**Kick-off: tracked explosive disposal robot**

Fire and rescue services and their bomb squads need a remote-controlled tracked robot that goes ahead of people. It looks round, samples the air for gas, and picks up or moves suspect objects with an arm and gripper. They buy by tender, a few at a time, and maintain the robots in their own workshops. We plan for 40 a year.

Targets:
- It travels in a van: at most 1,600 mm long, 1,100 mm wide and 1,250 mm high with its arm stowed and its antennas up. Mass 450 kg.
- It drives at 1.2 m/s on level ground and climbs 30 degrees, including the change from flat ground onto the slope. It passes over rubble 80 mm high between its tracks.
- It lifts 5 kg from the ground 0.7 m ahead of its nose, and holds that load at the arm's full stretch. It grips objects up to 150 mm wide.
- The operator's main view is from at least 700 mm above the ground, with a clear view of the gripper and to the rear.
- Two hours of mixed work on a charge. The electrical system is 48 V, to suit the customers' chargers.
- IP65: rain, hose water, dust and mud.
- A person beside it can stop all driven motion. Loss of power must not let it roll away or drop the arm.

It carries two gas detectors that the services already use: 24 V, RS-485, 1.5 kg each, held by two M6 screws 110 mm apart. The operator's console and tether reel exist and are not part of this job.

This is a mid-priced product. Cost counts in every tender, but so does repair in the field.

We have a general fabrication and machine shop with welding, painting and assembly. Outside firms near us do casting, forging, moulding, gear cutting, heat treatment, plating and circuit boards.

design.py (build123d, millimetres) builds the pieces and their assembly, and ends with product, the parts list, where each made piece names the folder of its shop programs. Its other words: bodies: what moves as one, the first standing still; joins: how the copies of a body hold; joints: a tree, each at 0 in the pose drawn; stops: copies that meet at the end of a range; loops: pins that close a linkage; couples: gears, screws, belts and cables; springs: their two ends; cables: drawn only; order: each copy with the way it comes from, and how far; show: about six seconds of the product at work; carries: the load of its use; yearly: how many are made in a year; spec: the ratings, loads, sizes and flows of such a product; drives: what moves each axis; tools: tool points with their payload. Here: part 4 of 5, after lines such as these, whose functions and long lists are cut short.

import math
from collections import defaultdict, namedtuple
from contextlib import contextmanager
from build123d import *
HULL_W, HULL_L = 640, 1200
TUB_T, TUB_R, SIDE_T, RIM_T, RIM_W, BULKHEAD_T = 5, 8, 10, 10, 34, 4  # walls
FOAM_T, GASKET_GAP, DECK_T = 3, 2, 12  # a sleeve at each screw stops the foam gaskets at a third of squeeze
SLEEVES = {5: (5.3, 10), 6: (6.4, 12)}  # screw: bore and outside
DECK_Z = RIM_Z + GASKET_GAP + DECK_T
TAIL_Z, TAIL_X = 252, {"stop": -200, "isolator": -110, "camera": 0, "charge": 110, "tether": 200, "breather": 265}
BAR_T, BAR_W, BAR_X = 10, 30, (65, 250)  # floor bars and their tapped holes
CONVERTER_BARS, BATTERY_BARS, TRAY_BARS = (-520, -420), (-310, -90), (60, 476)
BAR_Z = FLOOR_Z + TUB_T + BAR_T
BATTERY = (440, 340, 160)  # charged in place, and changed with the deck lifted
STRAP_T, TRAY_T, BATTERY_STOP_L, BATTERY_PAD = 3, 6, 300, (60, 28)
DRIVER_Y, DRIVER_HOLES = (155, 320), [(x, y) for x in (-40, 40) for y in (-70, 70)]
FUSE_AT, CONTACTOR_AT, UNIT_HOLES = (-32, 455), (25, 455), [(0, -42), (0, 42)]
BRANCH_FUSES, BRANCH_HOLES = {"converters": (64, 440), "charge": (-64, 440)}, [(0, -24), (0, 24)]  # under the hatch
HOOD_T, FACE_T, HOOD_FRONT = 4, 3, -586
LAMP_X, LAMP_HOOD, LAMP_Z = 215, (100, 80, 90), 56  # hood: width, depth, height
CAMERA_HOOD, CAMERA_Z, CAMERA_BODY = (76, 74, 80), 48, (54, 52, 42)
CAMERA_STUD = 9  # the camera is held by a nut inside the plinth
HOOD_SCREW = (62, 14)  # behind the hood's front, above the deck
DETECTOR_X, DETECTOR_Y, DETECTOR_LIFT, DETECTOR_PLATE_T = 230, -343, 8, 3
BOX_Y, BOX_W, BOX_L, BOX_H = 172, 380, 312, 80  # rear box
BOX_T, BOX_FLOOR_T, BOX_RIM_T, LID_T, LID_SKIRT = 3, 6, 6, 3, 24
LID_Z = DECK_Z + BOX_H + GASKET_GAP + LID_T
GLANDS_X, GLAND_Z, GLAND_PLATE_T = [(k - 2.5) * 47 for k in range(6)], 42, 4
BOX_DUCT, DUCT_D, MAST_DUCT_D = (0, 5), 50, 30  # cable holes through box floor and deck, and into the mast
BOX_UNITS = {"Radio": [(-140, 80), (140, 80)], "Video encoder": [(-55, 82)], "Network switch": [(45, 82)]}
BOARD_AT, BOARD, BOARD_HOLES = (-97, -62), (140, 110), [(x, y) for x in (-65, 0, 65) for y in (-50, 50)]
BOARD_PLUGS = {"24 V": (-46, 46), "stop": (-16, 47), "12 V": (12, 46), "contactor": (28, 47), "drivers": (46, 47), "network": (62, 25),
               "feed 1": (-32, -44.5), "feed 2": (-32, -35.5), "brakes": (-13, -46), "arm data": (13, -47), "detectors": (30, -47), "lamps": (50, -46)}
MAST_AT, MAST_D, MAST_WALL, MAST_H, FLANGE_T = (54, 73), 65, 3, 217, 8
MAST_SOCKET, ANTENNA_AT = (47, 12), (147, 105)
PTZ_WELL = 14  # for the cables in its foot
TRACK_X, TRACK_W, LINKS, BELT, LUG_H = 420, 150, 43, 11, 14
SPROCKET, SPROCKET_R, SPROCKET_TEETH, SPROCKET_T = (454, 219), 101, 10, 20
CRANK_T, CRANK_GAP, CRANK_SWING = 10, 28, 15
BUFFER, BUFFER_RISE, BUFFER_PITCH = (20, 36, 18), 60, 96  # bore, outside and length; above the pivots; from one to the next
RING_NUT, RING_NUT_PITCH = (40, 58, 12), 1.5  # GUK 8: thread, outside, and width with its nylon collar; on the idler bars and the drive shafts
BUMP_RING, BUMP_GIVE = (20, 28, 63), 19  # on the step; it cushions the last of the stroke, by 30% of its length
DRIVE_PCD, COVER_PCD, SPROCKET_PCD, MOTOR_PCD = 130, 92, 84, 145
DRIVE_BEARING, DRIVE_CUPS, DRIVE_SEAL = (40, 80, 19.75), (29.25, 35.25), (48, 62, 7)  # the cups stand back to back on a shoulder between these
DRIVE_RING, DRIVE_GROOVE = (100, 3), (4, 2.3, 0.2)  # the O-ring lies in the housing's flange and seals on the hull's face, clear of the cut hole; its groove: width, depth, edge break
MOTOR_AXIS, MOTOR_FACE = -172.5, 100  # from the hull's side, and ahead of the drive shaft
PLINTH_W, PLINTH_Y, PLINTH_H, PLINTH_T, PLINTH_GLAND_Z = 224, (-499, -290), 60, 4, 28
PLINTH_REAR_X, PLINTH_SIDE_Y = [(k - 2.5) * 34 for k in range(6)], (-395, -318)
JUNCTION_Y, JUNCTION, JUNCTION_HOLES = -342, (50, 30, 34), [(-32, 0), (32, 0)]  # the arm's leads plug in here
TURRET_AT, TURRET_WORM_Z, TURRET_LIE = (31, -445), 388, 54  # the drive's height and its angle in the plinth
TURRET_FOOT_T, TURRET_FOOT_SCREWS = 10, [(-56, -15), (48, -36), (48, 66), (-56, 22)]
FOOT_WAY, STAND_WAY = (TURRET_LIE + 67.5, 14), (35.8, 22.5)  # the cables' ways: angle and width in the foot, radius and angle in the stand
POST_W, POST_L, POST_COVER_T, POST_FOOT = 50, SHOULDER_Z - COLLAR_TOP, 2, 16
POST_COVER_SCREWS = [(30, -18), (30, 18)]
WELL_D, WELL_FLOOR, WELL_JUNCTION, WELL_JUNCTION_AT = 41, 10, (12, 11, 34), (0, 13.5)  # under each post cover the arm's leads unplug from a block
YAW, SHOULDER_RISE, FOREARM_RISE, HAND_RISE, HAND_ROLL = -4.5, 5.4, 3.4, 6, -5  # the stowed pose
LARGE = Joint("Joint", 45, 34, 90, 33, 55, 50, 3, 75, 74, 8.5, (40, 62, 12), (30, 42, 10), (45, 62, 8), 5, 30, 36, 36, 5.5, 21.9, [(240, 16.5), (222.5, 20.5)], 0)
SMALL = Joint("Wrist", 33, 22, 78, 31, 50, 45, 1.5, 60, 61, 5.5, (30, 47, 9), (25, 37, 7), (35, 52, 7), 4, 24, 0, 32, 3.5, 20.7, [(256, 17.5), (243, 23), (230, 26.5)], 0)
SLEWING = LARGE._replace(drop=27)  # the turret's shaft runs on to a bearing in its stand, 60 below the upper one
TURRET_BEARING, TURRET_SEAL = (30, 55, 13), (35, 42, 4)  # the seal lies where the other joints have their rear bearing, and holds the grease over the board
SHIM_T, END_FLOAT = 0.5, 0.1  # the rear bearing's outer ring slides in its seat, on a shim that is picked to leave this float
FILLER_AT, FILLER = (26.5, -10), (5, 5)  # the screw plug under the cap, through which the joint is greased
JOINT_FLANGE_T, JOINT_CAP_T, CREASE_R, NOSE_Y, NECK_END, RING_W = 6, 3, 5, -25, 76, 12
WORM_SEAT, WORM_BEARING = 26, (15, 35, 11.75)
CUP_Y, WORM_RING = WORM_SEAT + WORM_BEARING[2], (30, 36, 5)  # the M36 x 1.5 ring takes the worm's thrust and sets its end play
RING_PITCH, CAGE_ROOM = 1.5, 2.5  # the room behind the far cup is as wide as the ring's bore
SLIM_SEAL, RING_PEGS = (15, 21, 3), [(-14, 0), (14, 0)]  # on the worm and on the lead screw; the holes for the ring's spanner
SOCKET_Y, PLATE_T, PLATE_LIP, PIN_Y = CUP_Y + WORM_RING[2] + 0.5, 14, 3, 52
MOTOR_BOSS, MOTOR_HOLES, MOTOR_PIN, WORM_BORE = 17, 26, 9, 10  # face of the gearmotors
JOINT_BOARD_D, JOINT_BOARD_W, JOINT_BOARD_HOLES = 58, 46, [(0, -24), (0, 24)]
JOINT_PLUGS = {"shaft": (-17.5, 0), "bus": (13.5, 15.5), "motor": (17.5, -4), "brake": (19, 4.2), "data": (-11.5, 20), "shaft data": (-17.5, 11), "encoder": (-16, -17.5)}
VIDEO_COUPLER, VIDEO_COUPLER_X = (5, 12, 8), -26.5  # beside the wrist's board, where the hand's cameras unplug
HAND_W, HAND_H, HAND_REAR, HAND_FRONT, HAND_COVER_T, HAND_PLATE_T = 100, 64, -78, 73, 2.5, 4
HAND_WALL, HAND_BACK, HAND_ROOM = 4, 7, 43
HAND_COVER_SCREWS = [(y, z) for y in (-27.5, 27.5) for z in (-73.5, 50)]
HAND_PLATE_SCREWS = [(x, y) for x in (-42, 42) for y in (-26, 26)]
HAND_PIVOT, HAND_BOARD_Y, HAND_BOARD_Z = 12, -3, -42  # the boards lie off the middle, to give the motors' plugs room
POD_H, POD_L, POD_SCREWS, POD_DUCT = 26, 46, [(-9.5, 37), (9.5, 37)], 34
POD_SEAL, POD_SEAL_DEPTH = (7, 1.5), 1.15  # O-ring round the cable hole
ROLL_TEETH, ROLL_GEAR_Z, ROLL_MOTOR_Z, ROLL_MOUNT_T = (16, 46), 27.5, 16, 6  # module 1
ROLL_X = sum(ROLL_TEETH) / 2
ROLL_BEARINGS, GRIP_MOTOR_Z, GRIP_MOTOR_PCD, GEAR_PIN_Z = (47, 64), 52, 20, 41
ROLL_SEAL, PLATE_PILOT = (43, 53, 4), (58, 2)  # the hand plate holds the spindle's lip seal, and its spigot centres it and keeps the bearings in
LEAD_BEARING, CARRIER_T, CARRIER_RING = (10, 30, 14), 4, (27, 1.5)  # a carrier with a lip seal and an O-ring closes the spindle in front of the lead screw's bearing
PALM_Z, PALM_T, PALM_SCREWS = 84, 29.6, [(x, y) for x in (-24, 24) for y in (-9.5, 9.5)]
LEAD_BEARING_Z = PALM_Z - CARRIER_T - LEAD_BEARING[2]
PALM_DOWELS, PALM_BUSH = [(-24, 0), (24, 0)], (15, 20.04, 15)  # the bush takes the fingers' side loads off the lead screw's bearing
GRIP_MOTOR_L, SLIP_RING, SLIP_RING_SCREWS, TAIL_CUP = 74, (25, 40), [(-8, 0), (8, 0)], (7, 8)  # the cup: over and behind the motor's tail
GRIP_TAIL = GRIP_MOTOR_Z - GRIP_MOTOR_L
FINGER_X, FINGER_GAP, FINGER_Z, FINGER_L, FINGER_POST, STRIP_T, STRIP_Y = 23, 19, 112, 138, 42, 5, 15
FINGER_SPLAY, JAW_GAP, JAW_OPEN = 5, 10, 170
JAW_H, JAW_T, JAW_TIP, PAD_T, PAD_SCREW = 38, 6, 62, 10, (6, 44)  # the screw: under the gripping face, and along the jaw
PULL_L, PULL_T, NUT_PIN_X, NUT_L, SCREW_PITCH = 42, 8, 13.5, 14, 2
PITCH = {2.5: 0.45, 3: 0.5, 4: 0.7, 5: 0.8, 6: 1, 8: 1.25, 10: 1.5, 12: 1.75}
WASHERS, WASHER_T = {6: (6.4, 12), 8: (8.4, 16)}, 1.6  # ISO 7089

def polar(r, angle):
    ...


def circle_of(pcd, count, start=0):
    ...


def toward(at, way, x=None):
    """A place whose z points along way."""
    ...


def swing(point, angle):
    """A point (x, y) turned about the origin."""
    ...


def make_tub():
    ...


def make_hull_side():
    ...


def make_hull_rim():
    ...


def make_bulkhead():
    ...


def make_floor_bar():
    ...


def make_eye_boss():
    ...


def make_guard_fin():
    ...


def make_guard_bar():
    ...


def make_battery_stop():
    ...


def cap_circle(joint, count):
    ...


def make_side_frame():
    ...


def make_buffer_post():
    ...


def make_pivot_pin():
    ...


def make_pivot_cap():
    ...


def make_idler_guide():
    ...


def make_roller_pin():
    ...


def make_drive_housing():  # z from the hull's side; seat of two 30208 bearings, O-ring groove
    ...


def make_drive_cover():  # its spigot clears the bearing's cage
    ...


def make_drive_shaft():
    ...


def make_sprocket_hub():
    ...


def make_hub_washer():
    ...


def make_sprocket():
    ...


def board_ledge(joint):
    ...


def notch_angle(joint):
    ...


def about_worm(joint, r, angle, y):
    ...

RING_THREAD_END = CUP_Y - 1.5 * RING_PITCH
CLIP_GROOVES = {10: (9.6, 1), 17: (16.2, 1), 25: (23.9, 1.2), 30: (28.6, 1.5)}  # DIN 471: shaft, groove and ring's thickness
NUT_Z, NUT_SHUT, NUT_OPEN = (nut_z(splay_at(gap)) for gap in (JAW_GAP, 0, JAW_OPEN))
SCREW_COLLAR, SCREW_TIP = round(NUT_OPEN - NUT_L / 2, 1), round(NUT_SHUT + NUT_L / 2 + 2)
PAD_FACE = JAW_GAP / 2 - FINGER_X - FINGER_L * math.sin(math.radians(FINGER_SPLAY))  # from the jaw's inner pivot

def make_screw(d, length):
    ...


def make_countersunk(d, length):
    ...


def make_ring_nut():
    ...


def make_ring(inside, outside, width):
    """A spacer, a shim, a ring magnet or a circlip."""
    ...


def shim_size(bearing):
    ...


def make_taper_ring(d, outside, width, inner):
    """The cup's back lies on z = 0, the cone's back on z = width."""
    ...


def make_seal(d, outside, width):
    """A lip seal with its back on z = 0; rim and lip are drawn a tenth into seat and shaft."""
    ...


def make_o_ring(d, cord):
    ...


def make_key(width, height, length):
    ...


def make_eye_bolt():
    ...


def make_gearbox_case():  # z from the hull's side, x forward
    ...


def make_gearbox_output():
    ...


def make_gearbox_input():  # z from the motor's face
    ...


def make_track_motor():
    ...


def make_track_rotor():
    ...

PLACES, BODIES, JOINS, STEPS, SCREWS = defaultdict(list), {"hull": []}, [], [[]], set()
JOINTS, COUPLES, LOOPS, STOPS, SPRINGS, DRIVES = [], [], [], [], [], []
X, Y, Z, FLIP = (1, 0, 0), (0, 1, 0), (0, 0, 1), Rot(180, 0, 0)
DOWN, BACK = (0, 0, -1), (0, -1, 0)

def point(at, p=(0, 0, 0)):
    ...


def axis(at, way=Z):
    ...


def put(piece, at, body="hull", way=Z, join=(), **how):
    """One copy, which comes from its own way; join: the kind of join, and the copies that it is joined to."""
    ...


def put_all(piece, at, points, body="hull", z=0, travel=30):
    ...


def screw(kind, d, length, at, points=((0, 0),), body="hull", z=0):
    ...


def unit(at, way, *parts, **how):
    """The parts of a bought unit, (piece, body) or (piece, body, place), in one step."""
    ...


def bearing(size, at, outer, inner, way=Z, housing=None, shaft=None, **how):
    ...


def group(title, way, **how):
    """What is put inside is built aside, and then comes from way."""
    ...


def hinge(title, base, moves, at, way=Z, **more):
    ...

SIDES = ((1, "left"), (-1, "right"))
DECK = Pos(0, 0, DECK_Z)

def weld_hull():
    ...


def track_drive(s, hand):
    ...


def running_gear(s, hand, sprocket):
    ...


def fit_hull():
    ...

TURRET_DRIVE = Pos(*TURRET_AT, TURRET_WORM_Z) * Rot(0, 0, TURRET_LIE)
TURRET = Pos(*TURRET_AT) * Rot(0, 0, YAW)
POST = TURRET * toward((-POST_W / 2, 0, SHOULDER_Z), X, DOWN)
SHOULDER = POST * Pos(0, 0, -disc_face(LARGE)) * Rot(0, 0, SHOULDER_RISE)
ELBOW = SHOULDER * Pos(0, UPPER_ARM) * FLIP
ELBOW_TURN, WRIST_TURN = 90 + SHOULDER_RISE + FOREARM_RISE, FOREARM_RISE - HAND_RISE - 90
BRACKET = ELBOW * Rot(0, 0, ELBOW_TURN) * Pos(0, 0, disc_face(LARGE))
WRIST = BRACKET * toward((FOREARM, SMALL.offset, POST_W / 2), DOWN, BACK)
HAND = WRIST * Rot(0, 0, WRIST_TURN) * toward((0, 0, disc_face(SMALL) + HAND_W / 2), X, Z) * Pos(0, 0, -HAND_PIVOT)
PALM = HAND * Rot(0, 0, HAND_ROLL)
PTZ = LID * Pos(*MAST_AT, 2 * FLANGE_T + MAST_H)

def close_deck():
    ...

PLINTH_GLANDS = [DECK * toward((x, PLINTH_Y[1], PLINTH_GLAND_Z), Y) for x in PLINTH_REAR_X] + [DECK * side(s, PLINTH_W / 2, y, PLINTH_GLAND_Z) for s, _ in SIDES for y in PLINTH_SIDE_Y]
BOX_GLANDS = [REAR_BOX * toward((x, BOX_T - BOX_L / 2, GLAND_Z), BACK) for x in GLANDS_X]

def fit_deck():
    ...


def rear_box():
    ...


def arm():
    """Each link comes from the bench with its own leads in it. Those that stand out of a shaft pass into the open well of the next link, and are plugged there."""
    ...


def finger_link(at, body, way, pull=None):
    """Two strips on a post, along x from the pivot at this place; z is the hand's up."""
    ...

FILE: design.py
def fingers():
    nut, pads = put("Lead nut", PALM * Pos(0, 0, NUT_Z), "lead nut"), []
    for s, hand in SIDES:
        inner, outer, jaw, pull = (f"{hand} {part}" for part in ("inner link", "outer link", "jaw", "pull link"))
        links = [PALM * toward((s * (FINGER_X + k * FINGER_GAP), 0, FINGER_Z), Y, (s * math.sin(math.radians(FINGER_SPLAY)), 0, math.cos(math.radians(FINGER_SPLAY)))) for k in (0, 1)]
        post, tips, eye = links[0] * Pos(FINGER_POST, 0), [at * Pos(FINGER_L, 0) for at in links], PALM * toward((s * NUT_PIN_X, 0, NUT_Z), Y)
        finger_link(links[0], inner, axis(PALM, (s, 0, 0)), (toward(eye.position, axis(eye), post.position - eye.position), pull))
        put("Dowel 5x20", eye * Pos(0, 0, -10), "lead nut", join=("press", nut))
        finger_link(links[1], outer, axis(PALM, (s, 0, 0)))
        grip = PALM * Rot(0, 0, 90 - 90 * s) * Pos(JAW_GAP / 2 - PAD_FACE, 0, FINGER_Z + FINGER_L * math.cos(math.radians(FINGER_SPLAY)))
        with group(jaw, axis(PALM)):
            pads.append(put("Jaw pad", grip * Pos(PAD_FACE, 0, 3), jaw, (-1, 0, 0), ("glue", put("Jaw", grip, jaw))))
            screw("Button screw", 3, 8, grip * toward((PAD_FACE + PAD_SCREW[0], 0, PAD_SCREW[1]), (-1, 0, 0)), body=jaw)
        for at, body in zip(links, (inner, outer)):
            put_all("Shoulder screw", at, [(0, 0), (FINGER_L, 0)], body, STRIP_Y + STRIP_T, 45)
            hinge(body, "palm", body, at)
        hinge(jaw, inner, jaw, tips[0])
        hinge(pull, inner, pull, post)
        LOOPS.extend([{"between": [outer, jaw], "at": point(tips[1]), "axis": axis(eye)}, {"between": [pull, "lead nut"], "at": point(eye), "axis": axis(eye)}])
    return nut, pads


def hand():
    wall = HAND * toward((HAND_BACK - HAND_W / 2, 0, 0), X, Y)
    with group("hand box", axis(HAND, X)):  # it is wired on the bench; its three leads pass the wrist's shaft, and are plugged under the wrist's cap
        put("Hand box", HAND, "hand")
        board = wall * Pos(HAND_BOARD_Y, HAND_BOARD_Z)
        for z in (0, 13.6):  # one board for the roll, one for the gripper
            put_all("Board pillar long" if z else "Board spacer", board, JOINT_BOARD_HOLES, "hand", z and 3.6)
            put("Joint board", board * Pos(0, 0, z or 2), "hand")
        screw("Screw", 2.5, 20, board, JOINT_BOARD_HOLES, "hand", 15.2)
        unit(HAND * Pos(0, 0, HAND_REAR + HAND_WALL), X, ("Slip ring", "hand"), ("Slip ring rotor", "palm", Rot(0, 0, HAND_ROLL)))
        screw("Sealing screw", 3, 10, HAND * FLIP, SLIP_RING_SCREWS, "hand", -HAND_REAR)
        for turn in (0, 180):
            at = HAND * Rot(0, 0, turn) * Pos(0, HAND_H / 2)
            put("Pod O-ring", at * toward((0, POD_SEAL_DEPTH / 2, POD_DUCT), Y), "hand")
            put("Camera pod", at, "hand", Y)
            for x, z in POD_SCREWS:
                screw("Countersunk", 3, 30, at * toward((x, POD_H, z), Y), body="hand")
            put("Bullet camera", at * Pos(0, 14, HAND_FRONT), "hand")
    screw("Screw", 4, 16, wall * Pos(0, HAND_PIVOT), circle_of(SMALL.pcd, 4, 45), "hand")
    with group("spindle", axis(HAND)):
        spindle = put("Roll spindle", PALM, "palm")
        face = PALM * Pos(0, 0, GRIP_MOTOR_Z)
        with group("gripper motor", axis(HAND, DOWN)):
            gripper = unit(face, Z, ("Gripper gearmotor", "palm"), ("Gripper gearmotor shaft", "lead screw"))
            put("Spring pin 2.5x10", face * toward((-5, 0, MOTOR_PIN), X), "lead screw", join=("press", gripper[1]))
            put("Tail cup", PALM * Pos(0, 0, GRIP_TAIL), "palm", DOWN, ("glue", gripper[0]))
        screw("Screw", 3, 10, face, circle_of(GRIP_MOTOR_PCD, 4, 45), "palm", 4)
        with group("lead screw", axis(HAND)):
            lead = put("Lead screw", PALM, "lead screw")
            bearing("3200", PALM * Pos(0, 0, LEAD_BEARING_Z), "palm", "lead screw", DOWN, shaft=lead)
            put("Circlip 10", PALM * Pos(0, 0, LEAD_BEARING_Z) * FLIP, "lead screw")
        with group("seal carrier", axis(HAND), travel=130):
            at, t = PALM * Pos(0, 0, PALM_Z) * FLIP, CARRIER_T - END_FLOAT
            carrier = put("Seal carrier", PALM * Pos(0, 0, PALM_Z - t), "palm")
            put("Slim seal", at, "palm", DOWN, ("press", carrier))
            put("Carrier O-ring", at * Pos(0, 0, t / 2), "palm")
        with group("palm", axis(HAND), travel=130):
            palm = put("Palm", PALM, "palm")
            put("Palm bush", PALM * Pos(0, 0, FINGER_Z + 7 - PALM_BUSH[2]), "palm", join=("press", palm))
            for x, y in PALM_DOWELS:
                put("Dowel 3x10", PALM * Pos(x, y, PALM_Z - 4), "palm", DOWN, ("press", palm))
        screw("Countersunk", 3, 12, PALM * FLIP, PALM_SCREWS, "palm", 6 - PALM_Z)
        with group("hand plate", axis(HAND, DOWN), travel=130):
            plate = put("Hand plate", HAND * Pos(0, 0, HAND_FRONT), "hand")
            put("Roll seal", HAND * Pos(0, 0, HAND_FRONT + HAND_PLATE_T) * FLIP, "hand", DOWN, ("press", plate))
        bearing("6808", HAND * Pos(0, 0, ROLL_BEARINGS[1]), "hand", "palm", DOWN, shaft=spindle)
        put("Roll spacer", PALM * Pos(0, 0, ROLL_BEARINGS[0] + 7), "palm", DOWN)
        bearing("6808", HAND * Pos(0, 0, ROLL_BEARINGS[0]), "hand", "palm", DOWN, shaft=spindle)
        gear = put("Roll gear", PALM, "palm", DOWN)
        for s, _ in SIDES:
            put("Dog screw", PALM * toward((s * 23, 0, GEAR_PIN_Z), (s, 0, 0)), "palm", travel=12)
    screw("Screw", 4, 12, HAND, HAND_PLATE_SCREWS, "hand", HAND_FRONT + HAND_PLATE_T)
    face = HAND * Pos(ROLL_X, 0, ROLL_MOTOR_Z)
    spun = face * Rot(0, 0, (180 - HAND_ROLL * ROLL_TEETH[1]) / ROLL_TEETH[0])
    with group("roll motor", axis(HAND, X)):
        roll = unit(Pos(), Z, ("Roll gearmotor", "hand", face), ("Roll gearmotor shaft", "roll pinion", spun))
        put("Roll mount", face, "hand")
        screw("Countersunk", 3, 12, face, circle_of(MOTOR_HOLES, 4, 45), "hand", ROLL_MOUNT_T)
        pinion = put("Roll pinion", spun, "roll pinion")
        put("Spring pin 3x12", spun * toward((-6, 0, MOTOR_PIN), X), "roll pinion", join=("press", roll[1], pinion))
    for s, _ in SIDES:
        for x in (-9, 9):
            screw("Sealing screw", 3, 10, face * toward((x, s * HAND_H / 2, ROLL_MOUNT_T / 2), (0, s, 0)), body="hand")
    hinge("roll", "hand", "palm", HAND)
    hinge("roll pinion", "hand", "roll pinion", face)
    hinge("lead screw", "palm", "lead screw", PALM)
    JOINTS.append({"name": "grip", "type": "slide", "on": "palm", "moves": "lead nut", "at": point(PALM, (0, 0, NUT_Z)), "axis": axis(PALM, DOWN), "range": [round(NUT_Z - NUT_SHUT, 2), round(NUT_Z - NUT_OPEN, 2)]})
    nut, pads = fingers()
    COUPLES.extend([{"follows": "roll pinion", "drive": "roll", "ratio": -ROLL_TEETH[1] / ROLL_TEETH[0], "between": [pinion, gear]},
                    {"follows": "lead screw", "drive": "grip", "ratio": 360 / SCREW_PITCH, "between": [lead, nut]}])
    STOPS.extend([{"joint": "grip", "at": round(NUT_Z - NUT_SHUT, 2), "between": pads}, {"joint": "grip", "at": round(NUT_Z - NUT_OPEN, 2), "between": [nut, lead]}])
    # The rated push of the nut gives 140 N between the pads at 10 mm of opening and 200 N at 30; beyond that its board, which measures the current, lowers the limit with the opening to keep 200 N
    DRIVES.extend([{"joint": "roll", "by": roll, "rated": 13, "peak": 20, "speed": 45}, {"joint": "grip", "by": gripper, "rated": 2200, "peak": 3300, "speed": 3}])


def close_arm():
    """Covers and caps go on last, when every lead is plugged and each joint has been greased and tried."""
    for at, t, body in ((POST, POST_W - POST_COVER_T, "turret"), (BRACKET, POST_W, "forearm")):
        put("Post cover", at * Pos(0, 0, t), body)
        screw("Button screw", 3, 8, at, POST_COVER_SCREWS, body, t + POST_COVER_T)
    cover = HAND * toward((HAND_W / 2 - HAND_COVER_T, 0, 0), X, Y)
    put("Hand cover", cover, "hand")
    screw("Countersunk", 3, 8, cover, HAND_COVER_SCREWS, "hand", HAND_COVER_T)
    for joint, at, body in ((LARGE, SHOULDER, "upper arm"), (LARGE, ELBOW, "upper arm"), (SMALL, WRIST, "forearm")):
        put(f"{joint.name} cap", at * FLIP * Pos(0, 0, joint.half), body)
        screw("Countersunk", 4, 10, at * FLIP, cap_circle(joint, 4), body, joint.half + JOINT_CAP_T)


weld_hull()
sprockets = [track_drive(s, title) for s, title in SIDES]
for (s, title), sprocket in zip(SIDES, sprockets):
    running_gear(s, title, sprocket)
fit_hull()
close_deck()
fit_deck()
rear_box()
arm()
hand()
close_arm()


# ================================================================ cables
CABLES, BUS_D, FEED_D, MOTOR_LEAD_D, LEAD_D = [], 3.4, 3, 3.2, 2.4  # in the arm: loose PTFE wires in a sleeve, 2 x 0.5 mm2 for each pole of a feed
DATA_D, VIDEO_D = 1.4, 1.4  # three twisted cores; a micro-coaxial core, which carries its camera's 12 V too
BRAKE_LEAD_D = 1.2  # a brake's two cores, where they leave the motor lead's sleeve
RED, DARK, PALE = "red rubber", "black rubber", "#c9cbcb rubber"


def leg(body, at, *points):
    return [(body, (at * Pos(*p)).position) for p in points]


def in_hull(*points):
    return leg("hull", Location(), *points)


def cable(d, finish, corners, bend=3.2):
    """A cable that runs straight from corner to corner, and rounds each by so many diameters."""
    runs = [b - a for (_, a), (_, b) in zip(corners, corners[1:])]
    ways, room = [run.normalized() for run in runs], [run.length * (0.95 if k in (0, len(runs) - 1) else 0.48) for k, run in enumerate(runs)]
    stations = [(*corners[0], ways[0])]
    for k, (body, spot) in enumerate(corners[1:-1]):
        reach = min(max(bend * d * math.tan(math.radians(ways[k].get_angle(ways[k + 1])) / 2), 1), room[k], room[k + 1])
        stations += [(body, spot - ways[k] * reach, ways[k]), (body, spot + ways[k + 1] * reach, ways[k + 1])]
    stations.append((*corners[-1], ways[-1]))
    CABLES.append({"d": d, "finish": finish, "through": [[body, [round(v, 2) for v in spot], [round(v, 4) for v in way]] for body, spot, way in stations]})


def bridge(a, b, z):
    """Up from one terminal, across at the height z, and down on the other."""
    return in_hull(a, (*a[:2], z), (*b[:2], z), b)


def board_plug(title, shift=0):
    return BOARD_AT[0] + BOARD_PLUGS[title][0] + shift, BOX_Y + BOARD_AT[1] + BOARD_PLUGS[title][1], DECK_Z + BOX_FLOOR_T + 8.6


def box_unit(piece, height, x=0, y=-25, copy=0):
    return BOX_UNITS[piece][copy][0] + x, BOX_Y + BOX_UNITS[piece][copy][1] + y, DECK_Z + BOX_FLOOR_T + height

def wire_hull():
    plus, minus = [(x, sum(BATTERY_BARS) / 2 + BATTERY[1] / 2 + 12, BAR_Z + 96) for x in (-40, 40)]
    tray, rear, stud_y, level = BAR_Z + TRAY_T, HULL_L / 2, HULL_L / 2 - 37, plus[2]
    driver = lambda k, x, end: (x, DRIVER_Y[k] + end * 52, tray + 58)
    fuse, contactor = (lambda x, y: (FUSE_AT[0] + x, FUSE_AT[1] + y, tray + 36)), (lambda x, y: (CONTACTOR_AT[0] + x, CONTACTOR_AT[1] + y, tray + 66))
    converter = lambda s, x, end: (s * x, sum(CONVERTER_BARS) / 2 + end * 47, BAR_Z + (62 if s > 0 else 48))
    branch = lambda title, end: (BRANCH_FUSES[title][0], BRANCH_FUSES[title][1] + end * 11, tray + 24)
    cable(10, RED, in_hull(plus, (*fuse(-8, -17)[:2], level), fuse(-8, -17)))
    cable(10, RED, in_hull(fuse(0, 19), (*fuse(0, 19)[:2], TAIL_Z), (FUSE_AT[0], stud_y, TAIL_Z), (TAIL_X["isolator"] + 9.5, stud_y, TAIL_Z)))
    cable(10, RED, in_hull((TAIL_X["isolator"], stud_y, TAIL_Z - 9.5), (TAIL_X["isolator"], stud_y - 5, 190), (CONTACTOR_AT[0], 545, 172), (CONTACTOR_AT[0], CONTACTOR_AT[1] + 31, 172)))
    cable(10, DARK, in_hull(minus, (*driver(0, 40, 1)[:2], level), driver(0, 40, 1)))
    cable(7.5, DARK, bridge(driver(0, 52, 1), driver(1, 52, 1), level))
    for k, (s, _) in enumerate(SIDES):
        x, phases, signals = s * (HULL_W / 2 + MOTOR_AXIS), driver(k, s * 24, -1), driver(k, s * 8, -1)
        cable(7.5, RED, bridge(contactor(11 - 24 * k, -19), driver(k, 15, 1), 262 - 30 * k))
        cable(11, "orange rubber", in_hull(phases, (*phases[:2], SPROCKET[1] + 26), (x - s * 54, 185 + 105 * k, SPROCKET[1] + 26)))
        cable(6, DARK, bridge(signals, (x, SPROCKET[0] - MOTOR_FACE - 251, SPROCKET[1] + 35), 284))
    cable(5, DARK, bridge(driver(0, -8, 1), driver(1, -8, 1), 210))
    cable(5, RED, bridge(contactor(16, 22), branch("converters", 1), 220))
    cable(5, RED, in_hull(branch("converters", -1), (*branch("converters", -1)[:2], 180), (72, 380, 180), (72, 60, 180), (262, 50, 200), (262, -423, 212), (200, -423, 212), converter(1, 200, 1)))
    cable(5, DARK, in_hull((49, minus[1] - 6, level), (246, minus[1] - 6, level), (246, -423, level), (212, -423, level), converter(1, 212, 1)))
    cable(8, DARK, bridge(converter(1, 100, 1), converter(-1, 100, 1), level))
    cable(8, DARK, in_hull((TAIL_X["charge"], rear - 30, TAIL_Z), (TAIL_X["charge"], 525, TAIL_Z), (-64, 525, 215), (*branch("charge", 1)[:2], 215), branch("charge", 1)))
    cable(8, DARK, in_hull(branch("charge", -1), (*branch("charge", -1)[:2], 205), (-70, 370, 205), (-70, 70, 205), (0, 30, 240), (0, minus[1] - 12, 240)))
    lanes = iter([(BOX_DUCT[0] + x, BOX_Y + BOX_DUCT[1] + y) for x, y in circle_of(32, 9)])

    def to_box(d, start, end, under, over):
        lane = next(lanes)
        cable(d, DARK, in_hull(*start, (*lane, under), (*lane, over), (*end[:2], over), end))

    for s, rail in ((1, "24 V"), (-1, "12 V")):
        out = converter(s, 170, -1)
        to_box(8 + s, [out, (*out[:2], 242), (s * 258, -470, 242), (s * 258, 55, 242), (s * 50, 55, 270)], board_plug(rail), 270, 372 + 5 * s)
        brake = s * (HULL_W / 2 + MOTOR_AXIS - 48), SPROCKET[0] - MOTOR_FACE - 215, SPROCKET[1] + 27
        to_box(4, [brake, (s * 70, brake[1], 256)], board_plug("brakes", 4 * s), 256, 364)
    to_box(4, [(TAIL_X["stop"], rear - 44, TAIL_Z), (TAIL_X["stop"], 535, TAIL_Z), (-66, 535, 278), (-66, 300, 278)], board_plug("stop"), 278, 358)
    to_box(4, [contactor(0, 18), (*contactor(0, 18)[:2], 272)], board_plug("contactor"), 272, 352)
    to_box(5, [driver(0, -24, 1), (-24, driver(0, 0, 1)[1], 236)], board_plug("drivers"), 260, 386)
    to_box(4, [(TAIL_X["camera"], rear - 20, TAIL_Z), (0, 530, TAIL_Z), (0, 480, 286)], box_unit("Video encoder", 30, 30), 286, 380)
    to_box(5, [(TAIL_X["tether"], rear - 30, TAIL_Z), (TAIL_X["tether"], 545, TAIL_Z), (50, 545, 288)], box_unit("Network switch", 24, -25), 288, 380)


def wire_box():
    cable(5, DARK, bridge(board_plug("network"), box_unit("Network switch", 24, 25), 368))
    cable(4, DARK, bridge(box_unit("Network switch", 24, -30, 25), box_unit("Video encoder", 30, 30, 25), 372))
    for k, s in enumerate((-1, 1)):
        aerial, feed = (s * ANTENNA_AT[0], BOX_Y + ANTENNA_AT[1], LID_Z - 14), box_unit("Radio", 26, copy=k)
        cable(4, DARK, bridge(box_unit("Network switch", 24, s * 30, 10), box_unit("Radio", 26, -s * 15, 0, k), 378))
        cable(4, DARK, bridge(feed, aerial, 370))
    mast = MAST_AT[0], BOX_Y + MAST_AT[1]
    cable(7, DARK, in_hull((*mast, box_unit("Network switch", 24)[2]), (*mast, PTZ.position.Z + PTZ_WELL)))
    cable(LEAD_D, DARK, leg("hull", PTZ, (*MAST_SOCKET, -1), (*MAST_SOCKET, 7), (12, 3, 7), (12, 3, PTZ_WELL)))


def over_deck(k, start, end, d=5.5):
    """From a terminal in the rear box through its gland k, along the deck and into the plinth."""
    (x0, y0, z0), (x1, y1, z1), low = BOX_GLANDS[k].position, PLINTH_GLANDS[k].position, DECK_Z + d / 2 + 0.3
    cable(d, PALE, in_hull(start, (*start[:2], z0 + 16 * (start[2] > z0 - 20)), (x0, y0 + 22, z0), (x0, y0 - 40, z0), (0.8 * x0, y0 - 90, low), (0.6 * x1, y1 + 110, low), (x1, y1 + 45, z1)) + end, 4)


def joint_plug(joint, title):
    return JOINT_PLUGS[title][0], -JOINT_PLUGS[title][1], board_ledge(joint) - 6


def junction(x, z, face=-1):
    """A contact in the front (-1) or the rear (1) of the arm's junction."""
    return x, JUNCTION_Y + face * JUNCTION[1] / 2, DECK_Z + z


def wire_deck():
    z = DECK_Z + PLINTH_GLAND_Z
    for s, outer, inner in ((-1, 0, 1), (1, 5, 4)):
        entry, (lamp_y, detector_y) = (DETECTOR_Y + 30, DECK_Z + DETECTOR_LIFT + DETECTOR_PLATE_T + 27), PLINTH_SIDE_Y
        over_deck(outer, board_plug("detectors", 3 * s), in_hull((PLINTH_REAR_X[outer], detector_y, z), (s * 138, detector_y, z), (s * 160, *entry), (s * (DETECTOR_X - 57), *entry)))
        over_deck(inner, board_plug("lamps", 3 * s), in_hull((PLINTH_REAR_X[inner], lamp_y, z), (s * 154, lamp_y, z), (s * 154, -465, z), (s * 195, -490, DECK_Z + LAMP_Z), (s * 195, HOOD_FRONT + 56, DECK_Z + LAMP_Z)))
    over_deck(2, box_unit("Video encoder", 30), in_hull(junction(PLINTH_REAR_X[2], PLINTH_GLAND_Z, 1)), 6.4)  # three coaxial cores
    over_deck(3, board_plug("feed 1"), in_hull(junction(PLINTH_REAR_X[3], PLINTH_GLAND_Z, 1)), 6.4)  # both feeds and the data cores, each with a plug of its own
    cable(LEAD_D, DARK, bridge(board_plug("feed 1", 5), board_plug("arm data"), DECK_Z + GLAND_Z - 8))
    cable(FEED_D, DARK, bridge(board_plug("feed 1", -5), board_plug("feed 2", 5), DECK_Z + GLAND_Z - 8))
    stud, high = PLINTH_Y[0] + CAMERA_STUD, DECK_Z + CAMERA_Z
    cable(4, DARK, in_hull(junction(-20, PLINTH_GLAND_Z), (-20, -380, z), (-44, -420, high), (-44, stud + 17, high), (0, stud + 17, high), (0, stud, high)))


def past_worm(joint, at, body, start, lane, end, onto_motor=False):
    """From start on the joint's board round its edge, through a duct and along the motor to y = end. lane: which duct, and how far from its middle, round the worm and outward."""
    (middle, front), inside, ledge = joint.ducts[lane[0]], joint.motor / 2 + 2.1, board_ledge(joint)
    r, angle = joint.duct_r + lane[2], middle + math.degrees(lane[1] / joint.duct_r)
    x, beside = max(about_worm(joint, r, angle, 0)[0] - 0.5, JOINT_BOARD_W / 2 + 2), (3 * middle + notch_angle(joint)) / 4 + math.degrees(1.5 * lane[1] / joint.duct_r)
    return leg(body, at, start, (x, front - 15, ledge - 5), (x, front - 8, ledge + 1), about_worm(joint, r, angle, front - 1), about_worm(joint, r, angle, SOCKET_Y),
               about_worm(joint, inside, beside, SOCKET_Y + PLATE_LIP + 1), about_worm(joint, inside, beside, end - 12), about_worm(joint, joint.motor / 2 if onto_motor else inside, beside, end))


def shaft_mouth(joint, x, y, turn=0):
    """Where a lead leaves the board for the hollow shaft, in which it twists with the joint."""
    return *swing((x, y), turn), board_ledge(joint) - 7


def under_turret(across):
    """From the arm's junction through the turret's foot, so far across from the middle of its way."""
    z = TURRET_FOOT_T / 2
    return in_hull(junction(-10 - 2 * across, 2 * z)) + leg("hull", DECK * Pos(*TURRET_AT) * Rot(0, 0, FOOT_WAY[0]), (76, across, z), (24, across, z))


WELL_SOCKETS = WELL_JUNCTION_AT[1] - WELL_JUNCTION[1] / 2


def from_link(body, at, y, z):
    """Along the bore of the post or the bracket, at y and z from its middle, to the junction in its well."""
    return leg(body, at, (POST_L, y, POST_W / 2 + z), (3, y, POST_W / 2 + z), (3, WELL_SOCKETS, POST_W / 2 + z))


def from_shaft(body, at, x, y, z):
    """Out of a joint's shaft, at x and y in it, to the junction in the well, so high over its middle."""
    return leg(body, at, (x, y, POST_W / 2 + z), (x / 2 - 3, WELL_SOCKETS, POST_W / 2 + z))


def wire_arm():
    """No lead runs past a place where the arm comes apart: each ends at the junction in the plinth, the post or the elbow bracket, or under the wrist's cap."""
    for joint, at, body, lane in ((LARGE, SHOULDER, "upper arm", (0, 1, 0)), (LARGE, ELBOW, "upper arm", (0, 1, 0)), (SMALL, WRIST, "forearm", (0, 0, 0))):
        cable(MOTOR_LEAD_D, DARK, past_worm(joint, at, body, joint_plug(joint, "motor"), lane, 134, True))
    way, ledge = polar(STAND_WAY[0] + 0.5, STAND_WAY[1] - 2), board_ledge(SLEWING)
    cable(MOTOR_LEAD_D, DARK, leg("hull", TURRET_DRIVE, joint_plug(SLEWING, "motor"), (*way, ledge - 5), (*way, -19)) + past_worm(LARGE, TURRET_DRIVE, "hull", way, (0, 0, 0), 134, True)[4:])
    # Plinth to post
    cable(BUS_D, DARK, under_turret(4.5) + leg("hull", TURRET_DRIVE, (20, 0, ledge - 12), joint_plug(SLEWING, "bus")))
    cable(BUS_D, DARK, leg("hull", TURRET_DRIVE, joint_plug(SLEWING, "shaft"), shaft_mouth(SLEWING, 2.5, 0, YAW - TURRET_LIE)) + from_link("turret", POST, 0, 2.5))
    for d, across, x, y in ((FEED_D, -4.2, -2, 0), (VIDEO_D, 1.5, 0, -3), (VIDEO_D, -1.5, 0, 3)):
        cable(d, DARK, under_turret(across) + leg("hull", TURRET, (x, y, DECK_Z + TURRET_FOOT_T / 2)) + from_link("turret", POST, y, x))
    # Post to elbow bracket
    def along_upper_arm(x, y, z, lane, end):
        return (from_shaft("turret", POST, x, y, z)[::-1] + past_worm(LARGE, SHOULDER, "upper arm", shaft_mouth(LARGE, x, y, -SHOULDER_RISE), lane, 235)
                + past_worm(LARGE, ELBOW, "upper arm", end, lane, 220)[::-1])

    cable(BUS_D, DARK, from_shaft("turret", POST, 2.5, 0, 12)[::-1] + leg("upper arm", SHOULDER, shaft_mouth(LARGE, 2.5, 0, -SHOULDER_RISE), joint_plug(LARGE, "shaft")))
    cable(FEED_D, DARK, along_upper_arm(-2, 0, 7, (1, -1, 0), joint_plug(LARGE, "bus")))
    cable(DATA_D, DARK, past_worm(LARGE, SHOULDER, "upper arm", joint_plug(LARGE, "data"), (0, -1.6, 0), 235) + past_worm(LARGE, ELBOW, "upper arm", joint_plug(LARGE, "data"), (0, -1.6, 0), 220)[::-1])
    cable(BUS_D, DARK, leg("upper arm", ELBOW, joint_plug(LARGE, "shaft"), shaft_mouth(LARGE, 1.5, 0)) + from_shaft("forearm", BRACKET, 0, 0, 12))
    for s, _ in SIDES:
        cable(VIDEO_D, DARK, along_upper_arm(0, -3 * s, 2 * s - 6, (1, 1.4, 0.8 * s), shaft_mouth(LARGE, 0, -3 * s, ELBOW_TURN)) + from_shaft("forearm", BRACKET, 0, -3 * s, 2 * s - 6))
    # Elbow bracket to wrist
    coupler = lambda s, y: (VIDEO_COUPLER_X, y, board_ledge(SMALL) - VIDEO_COUPLER[2] / 2 - 2 * s)

    def along_forearm(y, z, lane, *ends):
        return from_link("forearm", BRACKET, y, z)[::-1] + past_worm(SMALL, WRIST, "forearm", ends[0], lane, 195)[::-1] + leg("forearm", WRIST, *ends[1:])

    cable(FEED_D, DARK, along_forearm(0, -2.5, (1, 0, 0), joint_plug(SMALL, "bus")))
    cable(DATA_D, DARK, along_forearm(0, 2, (2, 0, 0.95), joint_plug(SMALL, "data")))
    for s, _ in SIDES:
        cable(VIDEO_D, DARK, along_forearm(-3 * s, 0, (2, 0.8 * s, -0.45), (-22, 12 + s, board_ledge(SMALL) - 7.5), coupler(s, 16), coupler(s, VIDEO_COUPLER[1] / 2)))
    # Wrist to hand
    lower, upper, r = HAND_BACK - HAND_W / 2 + 6, HAND_BACK - HAND_W / 2 + 19.6, SLIP_RING[0] / 2
    plug = lambda title, x: (x, HAND_BOARD_Y + JOINT_PLUGS[title][0], HAND_BOARD_Z + JOINT_PLUGS[title][1])
    cable(BUS_D, DARK, leg("forearm", WRIST, joint_plug(SMALL, "shaft"), shaft_mouth(SMALL, 1.5, 0)) + leg("hand", HAND, (upper, 0, HAND_PIVOT), plug("bus", upper)))
    cable(LEAD_D, DARK, leg("hand", HAND, plug("shaft", upper), (upper, HAND_BOARD_Y, HAND_BOARD_Z), (lower, HAND_BOARD_Y, HAND_BOARD_Z), plug("shaft", lower)))
    cable(LEAD_D, DARK, leg("hand", HAND, plug("motor", upper), (-14, 20, -50), (*polar(r, 110), -54)))
    cable(LEAD_D, DARK, leg("palm", PALM, (3, 0, GRIP_TAIL - TAIL_CUP[1] - 3), (5, 0, GRIP_TAIL - TAIL_CUP[1]), (5, 0, GRIP_TAIL)))
    cable(LEAD_D, DARK, leg("hand", HAND, plug("motor", lower), (lower, 25.5, -40), (0, 25, -56), (ROLL_X, 14, -58)))
    cable(DATA_D, DARK, leg("hand", HAND, plug("encoder", lower), (lower, -23, -66), (-16, -23, -66), (*polar(r, 240), -66)))
    for s, _ in SIDES:
        y = s * (HAND_H / 2 + 14)
        cable(VIDEO_D, DARK, leg("forearm", WRIST, coupler(s, -VIDEO_COUPLER[1] / 2), coupler(s, -18), (-20, s - 16, board_ledge(SMALL) - 7.5), shaft_mouth(SMALL, 0, -3 * s, WRIST_TURN))
              + leg("hand", HAND, (upper - 4, 3 * s, HAND_PIVOT), (-18, s * 24, 20), (0, s * 26, POD_DUCT), (0, y, POD_DUCT), (0, y, HAND_FRONT - 20)))
    # From the end of each braked motor's lead to the brake's own plug
    for joint, at, body in ((LARGE, SHOULDER, "upper arm"), (LARGE, ELBOW, "upper arm"), (SMALL, WRIST, "forearm")):
        start, end, x = joint_plug(joint, "motor"), joint_plug(joint, "brake"), JOINT_BOARD_W / 2 + 4
        cable(BRAKE_LEAD_D, DARK, leg(body, at, start, (x, *start[1:]), (x, *end[1:]), end))


wire_hull()
wire_box()
wire_deck()
wire_arm()


# ================================================================ the pieces
BLACK, ANODISED = "#26292d paint", "#33363b anodised aluminium"
MADE = {piece: {"folder": piece.lower().replace(" ", "_"), "material": material, "finish": finish} for material, finish, pieces in [
    ("mild steel S235", BLACK, ["Tub", "Hull side", "Hull rim", "Bulkhead", "Floor bar", "Eye boss", "Battery strap", "Battery stop", "Turret foot", "Hatch",
                                "Detector plate", "Detector cowl", "Box floor", "Box wall", "Box front", "Gland plate", "Box rim", "Box lid",
                                "Mast pad", "Mast foot", "Mast tube", "Mast head", "Handle foot", "Handle bow", "Guard fin", "Guard bar"]),
    ("aluminium 5754", BLACK, ["Deck", "Plinth wall", "Plinth back", "Base floor", "Lamp hood", "Lamp grille", "Camera hood", "Camera face"]),
    ("structural steel S355", BLACK, ["Side frame", "Pivot pin", "Roller pin", "Idler guide", "Idler bar", "Pivot tube", "Hub tube", "Crank plate", "Wheel disc", "Return roller", "Drive housing",
                                      "Buffer post", "Stop arm"]),
    ("steel C45", "zinc steel", ["Wheel axle", "Spring rod", "Spring trunnion", "Drive cover", "Sprocket hub", "Hub washer", "Sprocket", "Worm ring", "Wheel spacer", "Finger post"]),
    ("alloy steel 42CrMo4", "steel", ["Drive shaft", "Worm", "Roll pinion", "Roll gear"]),
    ("stainless steel 304", "stainless steel", ["Pull link"]),
    ("stainless steel 420", "stainless steel", ["Lead screw"]),
    ("spring steel", "zinc steel", ["Spring"]),
    ("phosphor bronze", "bronze", ["Lead nut"]),
    ("aluminium 6061-T6", "aluminium", ["Hub cap", "Pivot cap", "Tray", "Turret stand", "Joint motor plate", "Wrist motor plate", "Motor sleeve", "Roll mount", "Roll spacer",
                                        "Turret spacer", "Tube plug", "Tail cup", "Seal carrier"]),
    ("aluminium 6061-T6", ANODISED, ["Base box", "Arm rest", "Turret collar", "Shoulder post", "Post cover", "Elbow bracket", "Joint housing", "Wrist housing", "Joint flange", "Wrist flange", "Joint cap",
                                     "Wrist cap", "Joint clamp", "Wrist clamp", "Upper tube", "Forearm tube", "Hand box", "Hand cover", "Hand plate", "Camera pod", "Palm", "Jaw"]),
    ("aluminium 7075-T6", ANODISED, ["Turret shaft", "Joint shaft", "Wrist shaft", "Roll spindle", "Upper strip", "Lower strip"]),
    ("foam", "black rubber", ["Deck gasket", "Hatch gasket", "Lid gasket", "Battery pad"]),
    ("rubber NBR", "#f2d21b plastic", ["Jaw pad"]),
    ("rubber EPDM", "black rubber", ["Rest pad"]),
    ("FR4", "green plastic", ["Joint board", "Vehicle board"]),
] for piece in pieces}
BEARINGS = {"6205": (25, 52, 15), "6003": (17, 35, 10), "6908": LARGE.front, "3806": LARGE.rear, "6906": SMALL.front, "6805": SMALL.rear, "6808": (40, 52, 7), "3200": LEAD_BEARING,
            "30202": WORM_BEARING, "30208": DRIVE_BEARING, "6006": TURRET_BEARING}
CONVERTER_HOLES = [(x * (BAR_X[1] - BAR_X[0]) / 2, y * (CONVERTER_BARS[1] - CONVERTER_BARS[0]) / 2) for x in (1, -1) for y in (1, -1)]


def thread(d, pitch, start, end, male=False):
    return {"male": male, "d": d, "pitch": pitch, "from": list(start), "to": list(end)}


def bought(title, material, finish, grams=None, *threads, **more):
    return {"bought": title, "material": material, "finish": finish, **({"grams": grams} if grams else {}), **({"threads": list(threads)} if threads else {}), **more}


def gearmotor(piece, title, grams, pcd=MOTOR_HOLES, start=0):
    title = f"planetary gear motor {title}"
    return {f"{piece} gearmotor": bought(title, "steel", "grey zinc steel", grams, *[thread(3, 0.5, (x, y, 0), (x, y, -8)) for x, y in circle_of(pcd, 4, start)]),
            f"{piece} gearmotor shaft": bought(title, "steel C45", "steel")}


def stud(d, pitch, length):
    return thread(d, pitch, (0, 0, 0), (0, 0, -length), True)


def bearing_title(size):
    d, outside, width = BEARINGS[size]
    kind = "taper roller bearing" if len(size) == 5 else "sealed double-row angular contact bearing" if size[0] == "3" else "sealed ball bearing"
    return f"BEARING {size}" if size in ("6205", "6003", "6805") else f"{kind} {size}, {d} x {outside} x {width}"


GEARBOX, MOTOR = "right-angle planetary gearbox 120, 30 to 1, 200 N m, 320 peak, hollow output 30", "brushless motor 130, 48 V 2.4 kW, 3600 rpm, 6.4 N m, Hall sensors, encoder, 24 V spring brake"
PAN_TILT, ANTENNA, DETECTOR = "vehicle pan-tilt camera, zoom and thermal, stepper motors and slip ring, 12 V 25 W, with sealing pad, IP66", "whip antenna 700 mm with two loading coils, M16 base with O-ring, IP67", "flameproof gas detector 24 V 2 W, RS-485"
DRIVING_CAMERA = "driving camera with four LEDs, on an M12 stem with O-ring, 12 V 3 W, IP67"
SLIP_RING_UNIT = "capsule slip ring 25 x 40, 6 ways of 3 A, with an absolute magnetic encoder, 5 V, analogue output"
PIECES = {
    **MADE,
    **{f"{kind} M{d}x{length}": {"bought": f"{standard} M{d}x{length}", "finish": "blackened steel" if kind == "Screw" else "stainless steel"}
       for kind, standard in (("Screw", "ISO4762"), ("Countersunk", "ISO10642"), ("Button screw", "ISO7380")) for k, d, length in sorted(SCREWS) if k == kind},
    **{f"Dowel {d}x{length}": bought(f"hardened dowel pin {d} m6 x {length}, steel, ISO 8734", "hardened steel, 60 HRC", "ground steel") for d, length in ((3, 10), (5, 16), (5, 20), (6, 20))},
    **{f"Spring pin {d}x{length}": bought(f"slotted spring pin ISO 8752 {d} x {length}, heavy duty", "spring steel", "blackened steel") for d, length in ((2.5, 10), (3, 12), (4, 16))},
    **{f"Gasket sleeve M{d}": bought(f"aluminium spacer {bore_d} x {outside} x {GASKET_GAP}", "aluminium", "aluminium") for d, (bore_d, outside) in SLEEVES.items()},
    **{f"Bearing {size} {ring} ring": bought(bearing_title(size), "bearing steel 100Cr6", "ground steel") for size in BEARINGS for ring in ("inner", "outer")},
    **{f"Circlip {d}": bought(f"shaft circlip DIN 471 {d} x {t}", "spring steel", "blackened steel", flexible=True) for d, (_, t) in CLIP_GROOVES.items()},
    **{f"Key {size}": bought(f"parallel key DIN6885 A {size.replace('x', ' x ')}, steel C45", "steel C45", "steel") for size in ("8x7x20", "8x7x40", "10x8x36")},
    **{f"{piece} seal": bought("rotary shaft seal {} x {} x {}, type A, nbr".format(*size), "rubber", "black rubber") for piece, size in (("Drive", DRIVE_SEAL), ("Joint", LARGE.seal), ("Wrist", SMALL.seal))},
    **{f"{piece} seal": bought("slim rotary shaft seal {} x {} x {}, nbr".format(*size), "rubber", "black rubber") for piece, size in (("Slim", SLIM_SEAL), ("Roll", ROLL_SEAL), ("Turret", TURRET_SEAL))},
    **{f"{piece} shim": bought("shim ring {} x {} x {}, from a set in steps of 0.05".format(*shim_size(size)), "stainless steel", "stainless steel")
       for piece, size in (("Turret", TURRET_BEARING), ("Joint", LARGE.rear), ("Wrist", SMALL.rear))},
    **{f"Washer M{d}": {"bought": f"ISO7089 M{d}", "finish": "stainless steel"} for d in WASHERS},
    "Set screw M10x16": {"bought": "ISO4026 M10x16"},
    "Grease plug": {"bought": "ISO4026 M{}x{}".format(*FILLER)},
    **{f"Sealing screw M{d}x{length}": bought(f"countersunk socket screw M{d} x {length}, A2, self-sealing, with an O-ring under its head", "stainless steel", "stainless steel", None,
                                              thread(d, PITCH[d], (0, 0, -0.62 * d), (0, 0, -length), True)) for kind, d, length in sorted(SCREWS) if kind == "Sealing screw"},
    "Dog screw": bought("socket set screw with dog point ISO 4028 M5 x 8, 45H", "alloy steel", "blackened steel", None, stud(5, PITCH[5], 5.5)),
    "Spiral ring 30": bought("spiral retaining ring without lugs, for the DIN 471 groove of a 30 shaft", "spring steel", "blackened steel", flexible=True),
    **{f"{joint.name} wheel": bought(f"throated worm wheel, module 2, {joint.teeth} teeth, for a right-hand worm 22 with one start, centrifugally cast CuAl10Fe5Ni5, {hub}", "aluminium bronze", "bronze", grams)
       for joint, hub, grams in ((LARGE, f"involute spline of {LARGE.spline} teeth, module 1", 360), (SMALL, f"bore {SMALL.rear[0]} H7, keyed", 160))},
    "Palm bush": bought("sintered bronze bush 15 x 20 x 15", "sintered bronze", "bronze"),
    "Pod O-ring": {"bought": "ORING 7x1.5"},
    "Carrier O-ring": {"bought": "ORING {}x{}".format(*CARRIER_RING)},
    "Heat pad": bought("self-adhesive thermal gap pad 6.5 x 14 x 2.5, 5 W/m K", "silicone", "grey rubber"),
    "Slip ring": bought(SLIP_RING_UNIT, "aluminium", "black paint", 32, *[thread(3, PITCH[3], (x, y, 0), (x, y, 8)) for x, y in SLIP_RING_SCREWS]),
    "Slip ring rotor": bought(SLIP_RING_UNIT, "brass", "nickel", 10),
    "Arm junction": bought("modular connector block with keyed plugs: 4 contacts of 20 A, 6 of 3 A, 3 coaxial", "PA6", "grey plastic", 60),
    "Well junction": bought("miniature connector block with keyed plugs: 8 contacts of 6.5 A, 3 of 1 A, 2 coaxial", "PA6", "grey plastic", 9, thread(3, PITCH[3], (0, 0, 0), (0, 0, 8))),
    "Video coupler": bought("twin MMCX coaxial coupler in a self-adhesive holder", "PA6", "grey plastic", 2),
    "Lock nut M12": {"bought": "ISO7040 M12"},
    **{f"{piece} nut": bought(f"self-locking slotted round nut GUK 8, M40 x 1.5, {finish}", "steel C45", finish, None, thread(RING_NUT[0], RING_NUT_PITCH, (0, 0, 0), (0, 0, RING_NUT[2])))
       for piece, finish in (("Tension", "zinc steel"), ("Shaft", "blackened steel"))},
    "Drive O-ring": {"bought": "ORING {}x{}".format(*DRIVE_RING)},
    "Turret O-ring": {"bought": "ORING 70.5x2.5"},
    "Breather": bought("membrane vent plug M12 x 1.5, with O-ring, IP67", "PA6", "black plastic", 4, stud(12, 1.5, 10)),
    "Panel nut M12": bought("hex lock nut M12x1.5, 15 across flats, 2.8 high", "brass", "nickel", 2, thread(12, 1.5, (0, 0, 0), (0, 0, 2.8))),
    "Panel nut M22": bought("panel nut M22 x 1.5", "brass", "nickel", 8, thread(22, 1.5, (0, 0, 0), (0, 0, 5))),
    "Antenna nut": bought("panel nut M16 x 1.5", "brass", "nickel", 7, thread(16, 1.5, (0, 0, 0), (0, 0, 5))),
    "Pivot screw": bought("socket head screw M10 x 16, low head, with a long dog point 7, 12.9", "alloy steel", "zinc steel", None, stud(10, 1.5, CRANK_T)),
    "Shoulder screw": bought("precision shoulder screw 6 x 35, M5 x 6", "alloy steel", "blackened steel", None, thread(5, 0.8, (0, 0, -35), (0, 0, -41), True)),
    "Pivot bush": bought("flanged composite bush 30 x 34 x 26, flange 42", "phosphor bronze", "bronze"),
    "Crank buffer": bought("polyurethane rubber spring 20 x 36 x 18, 90 Shore A", "rubber", "black rubber"),
    "Bump ring": bought("polyurethane rubber spring {} x {} x {}, 90 Shore A".format(*BUMP_RING), "rubber", "black rubber"),
    "Towing eye": bought("eye bolt DIN580 M12, 340 kg, stainless A2", "stainless steel", "stainless steel", 163, stud(12, 1.75, 20.5)),
    "Cable gland": bought("brass cable gland M12 x 1.5, cable 3 to 6.5 mm, IP68", "brass", "nickel", 15, stud(12, 1.5, 6)),
    "Duct bush": bought("flanged rubber cable bush 50 x 18, EPDM", "rubber", "black rubber"),
    "Mast bush": bought("flanged rubber cable bush 30 x 18, EPDM", "rubber", "black rubber"),
    "Board spacer": bought("nylon spacer 2.7 x 5 x 2", "PA6", "white plastic"),
    "Board pillar long": bought("nylon spacer 2.7 x 5 x 10", "PA6", "white plastic"),
    "Board pillar": bought("nylon spacer 3.2 x 6 x 7", "PA6", "white plastic"),
    "Mast socket": bought("circular service socket M12 x 1.5, with a red cap and O-ring, IP67", "brass", "#c0283c plastic", 18, stud(12, 1.5, 7)),
    "Plate spacer": bought("aluminium spacer 6.4 x 12 x 8", "aluminium", "aluminium"),
    "Ring magnet": bought("ring magnet 18 x 12 x 3, diametral", "neodymium", "nickel", 3),
    "Track": bought(f"rubber track 150 x 67 x {LINKS}, steel cores and cords", "rubber", "#5d5a57 rubber", 14000),
    "Track gearbox case": bought(GEARBOX, "steel", "grey paint", 9500, *[thread(10, 1.5, (x, y, -SIDE_T), (x, y, -SIDE_T - 20)) for x, y in circle_of(DRIVE_PCD, 4, 45)],
                                 *[thread(8, 1.25, (MOTOR_FACE, y, MOTOR_AXIS + z), (MOTOR_FACE - 18, y, MOTOR_AXIS + z)) for y, z in circle_of(MOTOR_PCD, 4, 45)]),
    "Track gearbox output": bought(GEARBOX, "steel", "steel", 1900),
    "Track gearbox input": bought(GEARBOX, "steel", "steel", 1200),
    "Track motor": bought(MOTOR, "steel", "black paint", 7600),
    "Track motor rotor": bought(MOTOR, "steel", "steel", 3400),
    **gearmotor("Turret", "36 mm, 24 V 75 W, 85 rpm, 6 N m, encoder", 620),
    **gearmotor("Shoulder", "36 mm, high-torque head, 24 V 105 W, 57 rpm, 12 N m, encoder, spring brake", 900),
    **gearmotor("Elbow", "36 mm, 24 V 90 W, 85 rpm, 7 N m, encoder, spring brake", 770),
    **gearmotor("Wrist", "32 mm, 24 V 50 W, 75 rpm, 4 N m, encoder, spring brake", 490),
    **gearmotor("Roll", "32 mm, 24 V 20 W, 22 rpm, 5 N m, encoder", 330, start=45),
    **gearmotor("Gripper", "28 mm, 24 V 35 W, 90 rpm, 2.7 N m, encoder", 230, GRIP_MOTOR_PCD, 45),
    "Battery": bought("lithium iron phosphate battery 51.2 V 80 Ah, with protection board, thermistors and two handles", "steel", "#2c4f86 paint", 38000),
    "Converter 24 V": bought("DC-DC converter 48 V to 24 V 30 A, current limited", "aluminium", "aluminium", 1500),
    "Converter 12 V": bought("DC-DC converter 48 V to 12 V 15 A, current limited", "aluminium", "aluminium", 1100),
    "Track driver": bought("brushless servo driver 48 V 60 A, 120 A peak, RS-485, with precharge", "aluminium", "black paint", 1100),
    "Main fuse": bought("bolt-in fuse 125 A 80 V in its holder", "PBT", "black plastic", 120),
    "Branch fuse": bought("bolt-in fuse 30 A 58 V in its holder", "PBT", "black plastic", 35),
    "Contactor": bought("DC contactor 200 A, 24 V coil", "PBT", "black plastic", 420),
    "Radio": bought("radio modem 12 V 8 W", "aluminium", "aluminium", 160),
    "Video encoder": bought("four-channel video encoder 12 V 6 W, 12 V passed to each camera on its coaxial core, current limited", "aluminium", "black paint", 240),
    "Network switch": bought("five-port network switch with a serial port, 12 V 3 W, 12 V passed to its ports, to one of them from an input of its own", "steel", "grey paint", 200),
    "Stop button": bought("emergency stop button 22 mm, 40 mm head, twist release, 2 NC, with sealing ring, IP67", "PA6", "red plastic", 60, stud(22, 1.5, 14)),
    "Isolator": bought("battery isolator switch 48 V 200 A, 22 mm hole, with sealing ring, IP67", "PA6", "red plastic", 140, stud(22, 1.5, 14)),
    "Charge socket": bought("circular socket 22 mm, 2 poles 30 A, with cap and O-ring, IP67", "brass", "nickel", 55, stud(22, 1.5, 14)),
    "Tether socket": bought("circular socket 22 mm, 8 poles, with cap and O-ring, IP67", "brass", "nickel", 50, stud(22, 1.5, 14)),
    "Bullet camera": bought("bullet camera M16 x 1, 9 to 32 V 1 W, with O-ring, IP67", "aluminium", "black paint", 14, stud(16, 1, 20)),
    "Driving camera": bought(DRIVING_CAMERA, "aluminium", "black paint", 220, thread(12, 1.5, *[(0, PLINTH_Y[0] - HOOD_FRONT + y, CAMERA_Z) for y in (0, CAMERA_STUD)], True)),
    "Driving camera lamp": bought(DRIVING_CAMERA, "PC", "white plastic", 1),
    "Lamp": bought("LED work lamp 24 V 18 W, IP67", "aluminium", "black paint", 320, *[thread(5, 0.8, *[(s * (LAMP_HOOD[0] / 2 - HOOD_T - z), *HOOD_SCREW) for z in (0, 11)]) for s in (1, -1)]),
    "Lamp lens": bought("LED work lamp 24 V 18 W, IP67", "PC", "#e8e4da plastic", 9),
    "Gas detector": bought(DETECTOR, "aluminium", "#129fe0 paint", 1150),
    "Gas detector window": bought(DETECTOR, "glass", "#e4e2da plastic", 25),
    "Gas detector sensor": bought(DETECTOR, "stainless steel", "blackened steel", 260),
    "Gas detector entry": bought(DETECTOR, "brass", "nickel", 35),
    "Gas detector plug": bought(DETECTOR, "brass", "nickel", 35),
    "Antenna base": bought(ANTENNA, "brass", "black paint", 90, stud(16, 1.5, 14)),
    "Antenna whip": bought(ANTENNA, "stainless steel", "chrome", 170),
    "Antenna sleeve": bought(ANTENNA, "PVC", "black plastic", 8),
    "Antenna coil": bought(ANTENNA, "PVC", "black plastic", 6),

    "Mast camera foot": bought(PAN_TILT, "stainless steel", "chrome", 450),
    "Mast camera base": bought(PAN_TILT, "aluminium", "white paint", 800),
    "Mast camera yoke": bought(PAN_TILT, "aluminium", "white paint", 600),
    "Mast camera head": bought(PAN_TILT, "aluminium", "white paint", 900),
    "Zoom window": bought(PAN_TILT, "glass", "black plastic", 5),
    "Thermal window": bought(PAN_TILT, "glass", "black plastic", 4),
    "Mast camera lamp": bought(PAN_TILT, "glass", "#c9c6bf plastic", 1),
    "Light sensor": bought(PAN_TILT, "glass", "black plastic"),
    "Mast camera stud": bought(PAN_TILT, "stainless steel", "blackened steel"),
}
# Threads between made pieces
MADE["Worm ring"]["threads"] = [thread(WORM_RING[1], RING_PITCH, (0, 0, 0), (0, 0, WORM_RING[2]), True)]
for joint in (LARGE, SMALL):
    MADE[f"{joint.name} housing"]["threads"] = [thread(WORM_RING[1], RING_PITCH, (joint.offset, SOCKET_Y, 0), (joint.offset, RING_THREAD_END, 0))]
MADE["Lead screw"]["threads"] = [thread(12, SCREW_PITCH, (0, 0, SCREW_COLLAR + 6), (0, 0, SCREW_TIP), True)]
MADE["Lead nut"]["threads"] = [thread(12, SCREW_PITCH, (0, 0, -NUT_L / 2), (0, 0, NUT_L / 2))]


def copies(piece, shape):
    return [at * shape for at in PLACES[piece]]


if __name__ == "__main__":
    assembly = Compound(children=[
        *copies("Tub", make_tub()),  # Tub
        *copies("Floor bar", make_floor_bar()),  # Floor bar
        *copies("Battery stop", make_battery_stop()),  # Battery stop
        *copies("Bulkhead", make_bulkhead()),  # Bulkhead
        *copies("Hull side", make_hull_side()),  # Hull side
        *copies("Hull rim", make_hull_rim()),  # Hull rim
        *copies("Eye boss", make_eye_boss()),  # Eye boss
        *copies("Guard fin", make_guard_fin()),  # Guard fin
        *copies("Guard bar", make_guard_bar()),  # Guard bar
        *copies("Towing eye", make_eye_bolt()),  # Towing eye
        *copies("Track gearbox case", make_gearbox_case()),  # Track gearbox case
        *copies("Track gearbox output", make_gearbox_output()),  # Track gearbox output
        *copies("Track gearbox input", make_gearbox_input()),  # Track gearbox input
        *copies("Track motor", make_track_motor()),  # Track motor
        *copies("Track motor rotor", make_track_rotor()),  # Track motor rotor
        *copies("Screw M8x25", make_screw(8, 25)),  # Screw M8x25
        *copies("Drive housing", make_drive_housing()),  # Drive housing
        *copies("Drive O-ring", make_o_ring(*DRIVE_RING)),  # Drive O-ring
        *copies("Drive shaft", make_drive_shaft()),  # Drive shaft
        *copies("Bearing 30208 outer ring", make_taper_ring(*BEARINGS["30208"], False)),  # Bearing 30208 outer ring
        *copies("Bearing 30208 inner ring", make_taper_ring(*BEARINGS["30208"], True)),  # Bearing 30208 inner ring
        *copies("Key 8x7x40", make_key(8, 7, 40)),  # Key 8x7x40
        *copies("Shaft nut", make_ring_nut()),  # Shaft nut
        *copies("Drive cover", make_drive_cover()),  # Drive cover
        *copies("Drive seal", make_seal(*DRIVE_SEAL)),  # Drive seal
        *copies("Countersunk M5x16", make_countersunk(5, 16)),  # Countersunk M5x16
        *copies("Screw M10x40", make_screw(10, 40)),  # Screw M10x40
        *copies("Key 10x8x36", make_key(10, 8, 36)),  # Key 10x8x36
        *copies("Sprocket hub", make_sprocket_hub()),  # Sprocket hub
        *copies("Sprocket", make_sprocket()),  # Sprocket
        *copies("Hub washer", make_hub_washer()),  # Hub washer
        *copies("Screw M10x25", make_screw(10, 25)),  # Screw M10x25
        *copies("Pivot cap", make_pivot_cap()),  # Pivot cap
        *copies("Countersunk M4x12", make_countersunk(4, 12)),  # Countersunk M4x12
        *copies("Side frame", make_side_frame()),  # Side frame
        *copies("Pivot pin", make_pivot_pin()),  # Pivot pin
        *copies("Roller pin", make_roller_pin()),  # Roller pin
        *copies("Idler guide", make_idler_guide()),  # Idler guide
        *copies("Buffer post", make_buffer_post()),  # Buffer post
        *copies("Crank buffer", make_ring(*BUFFER)),  # Crank buffer
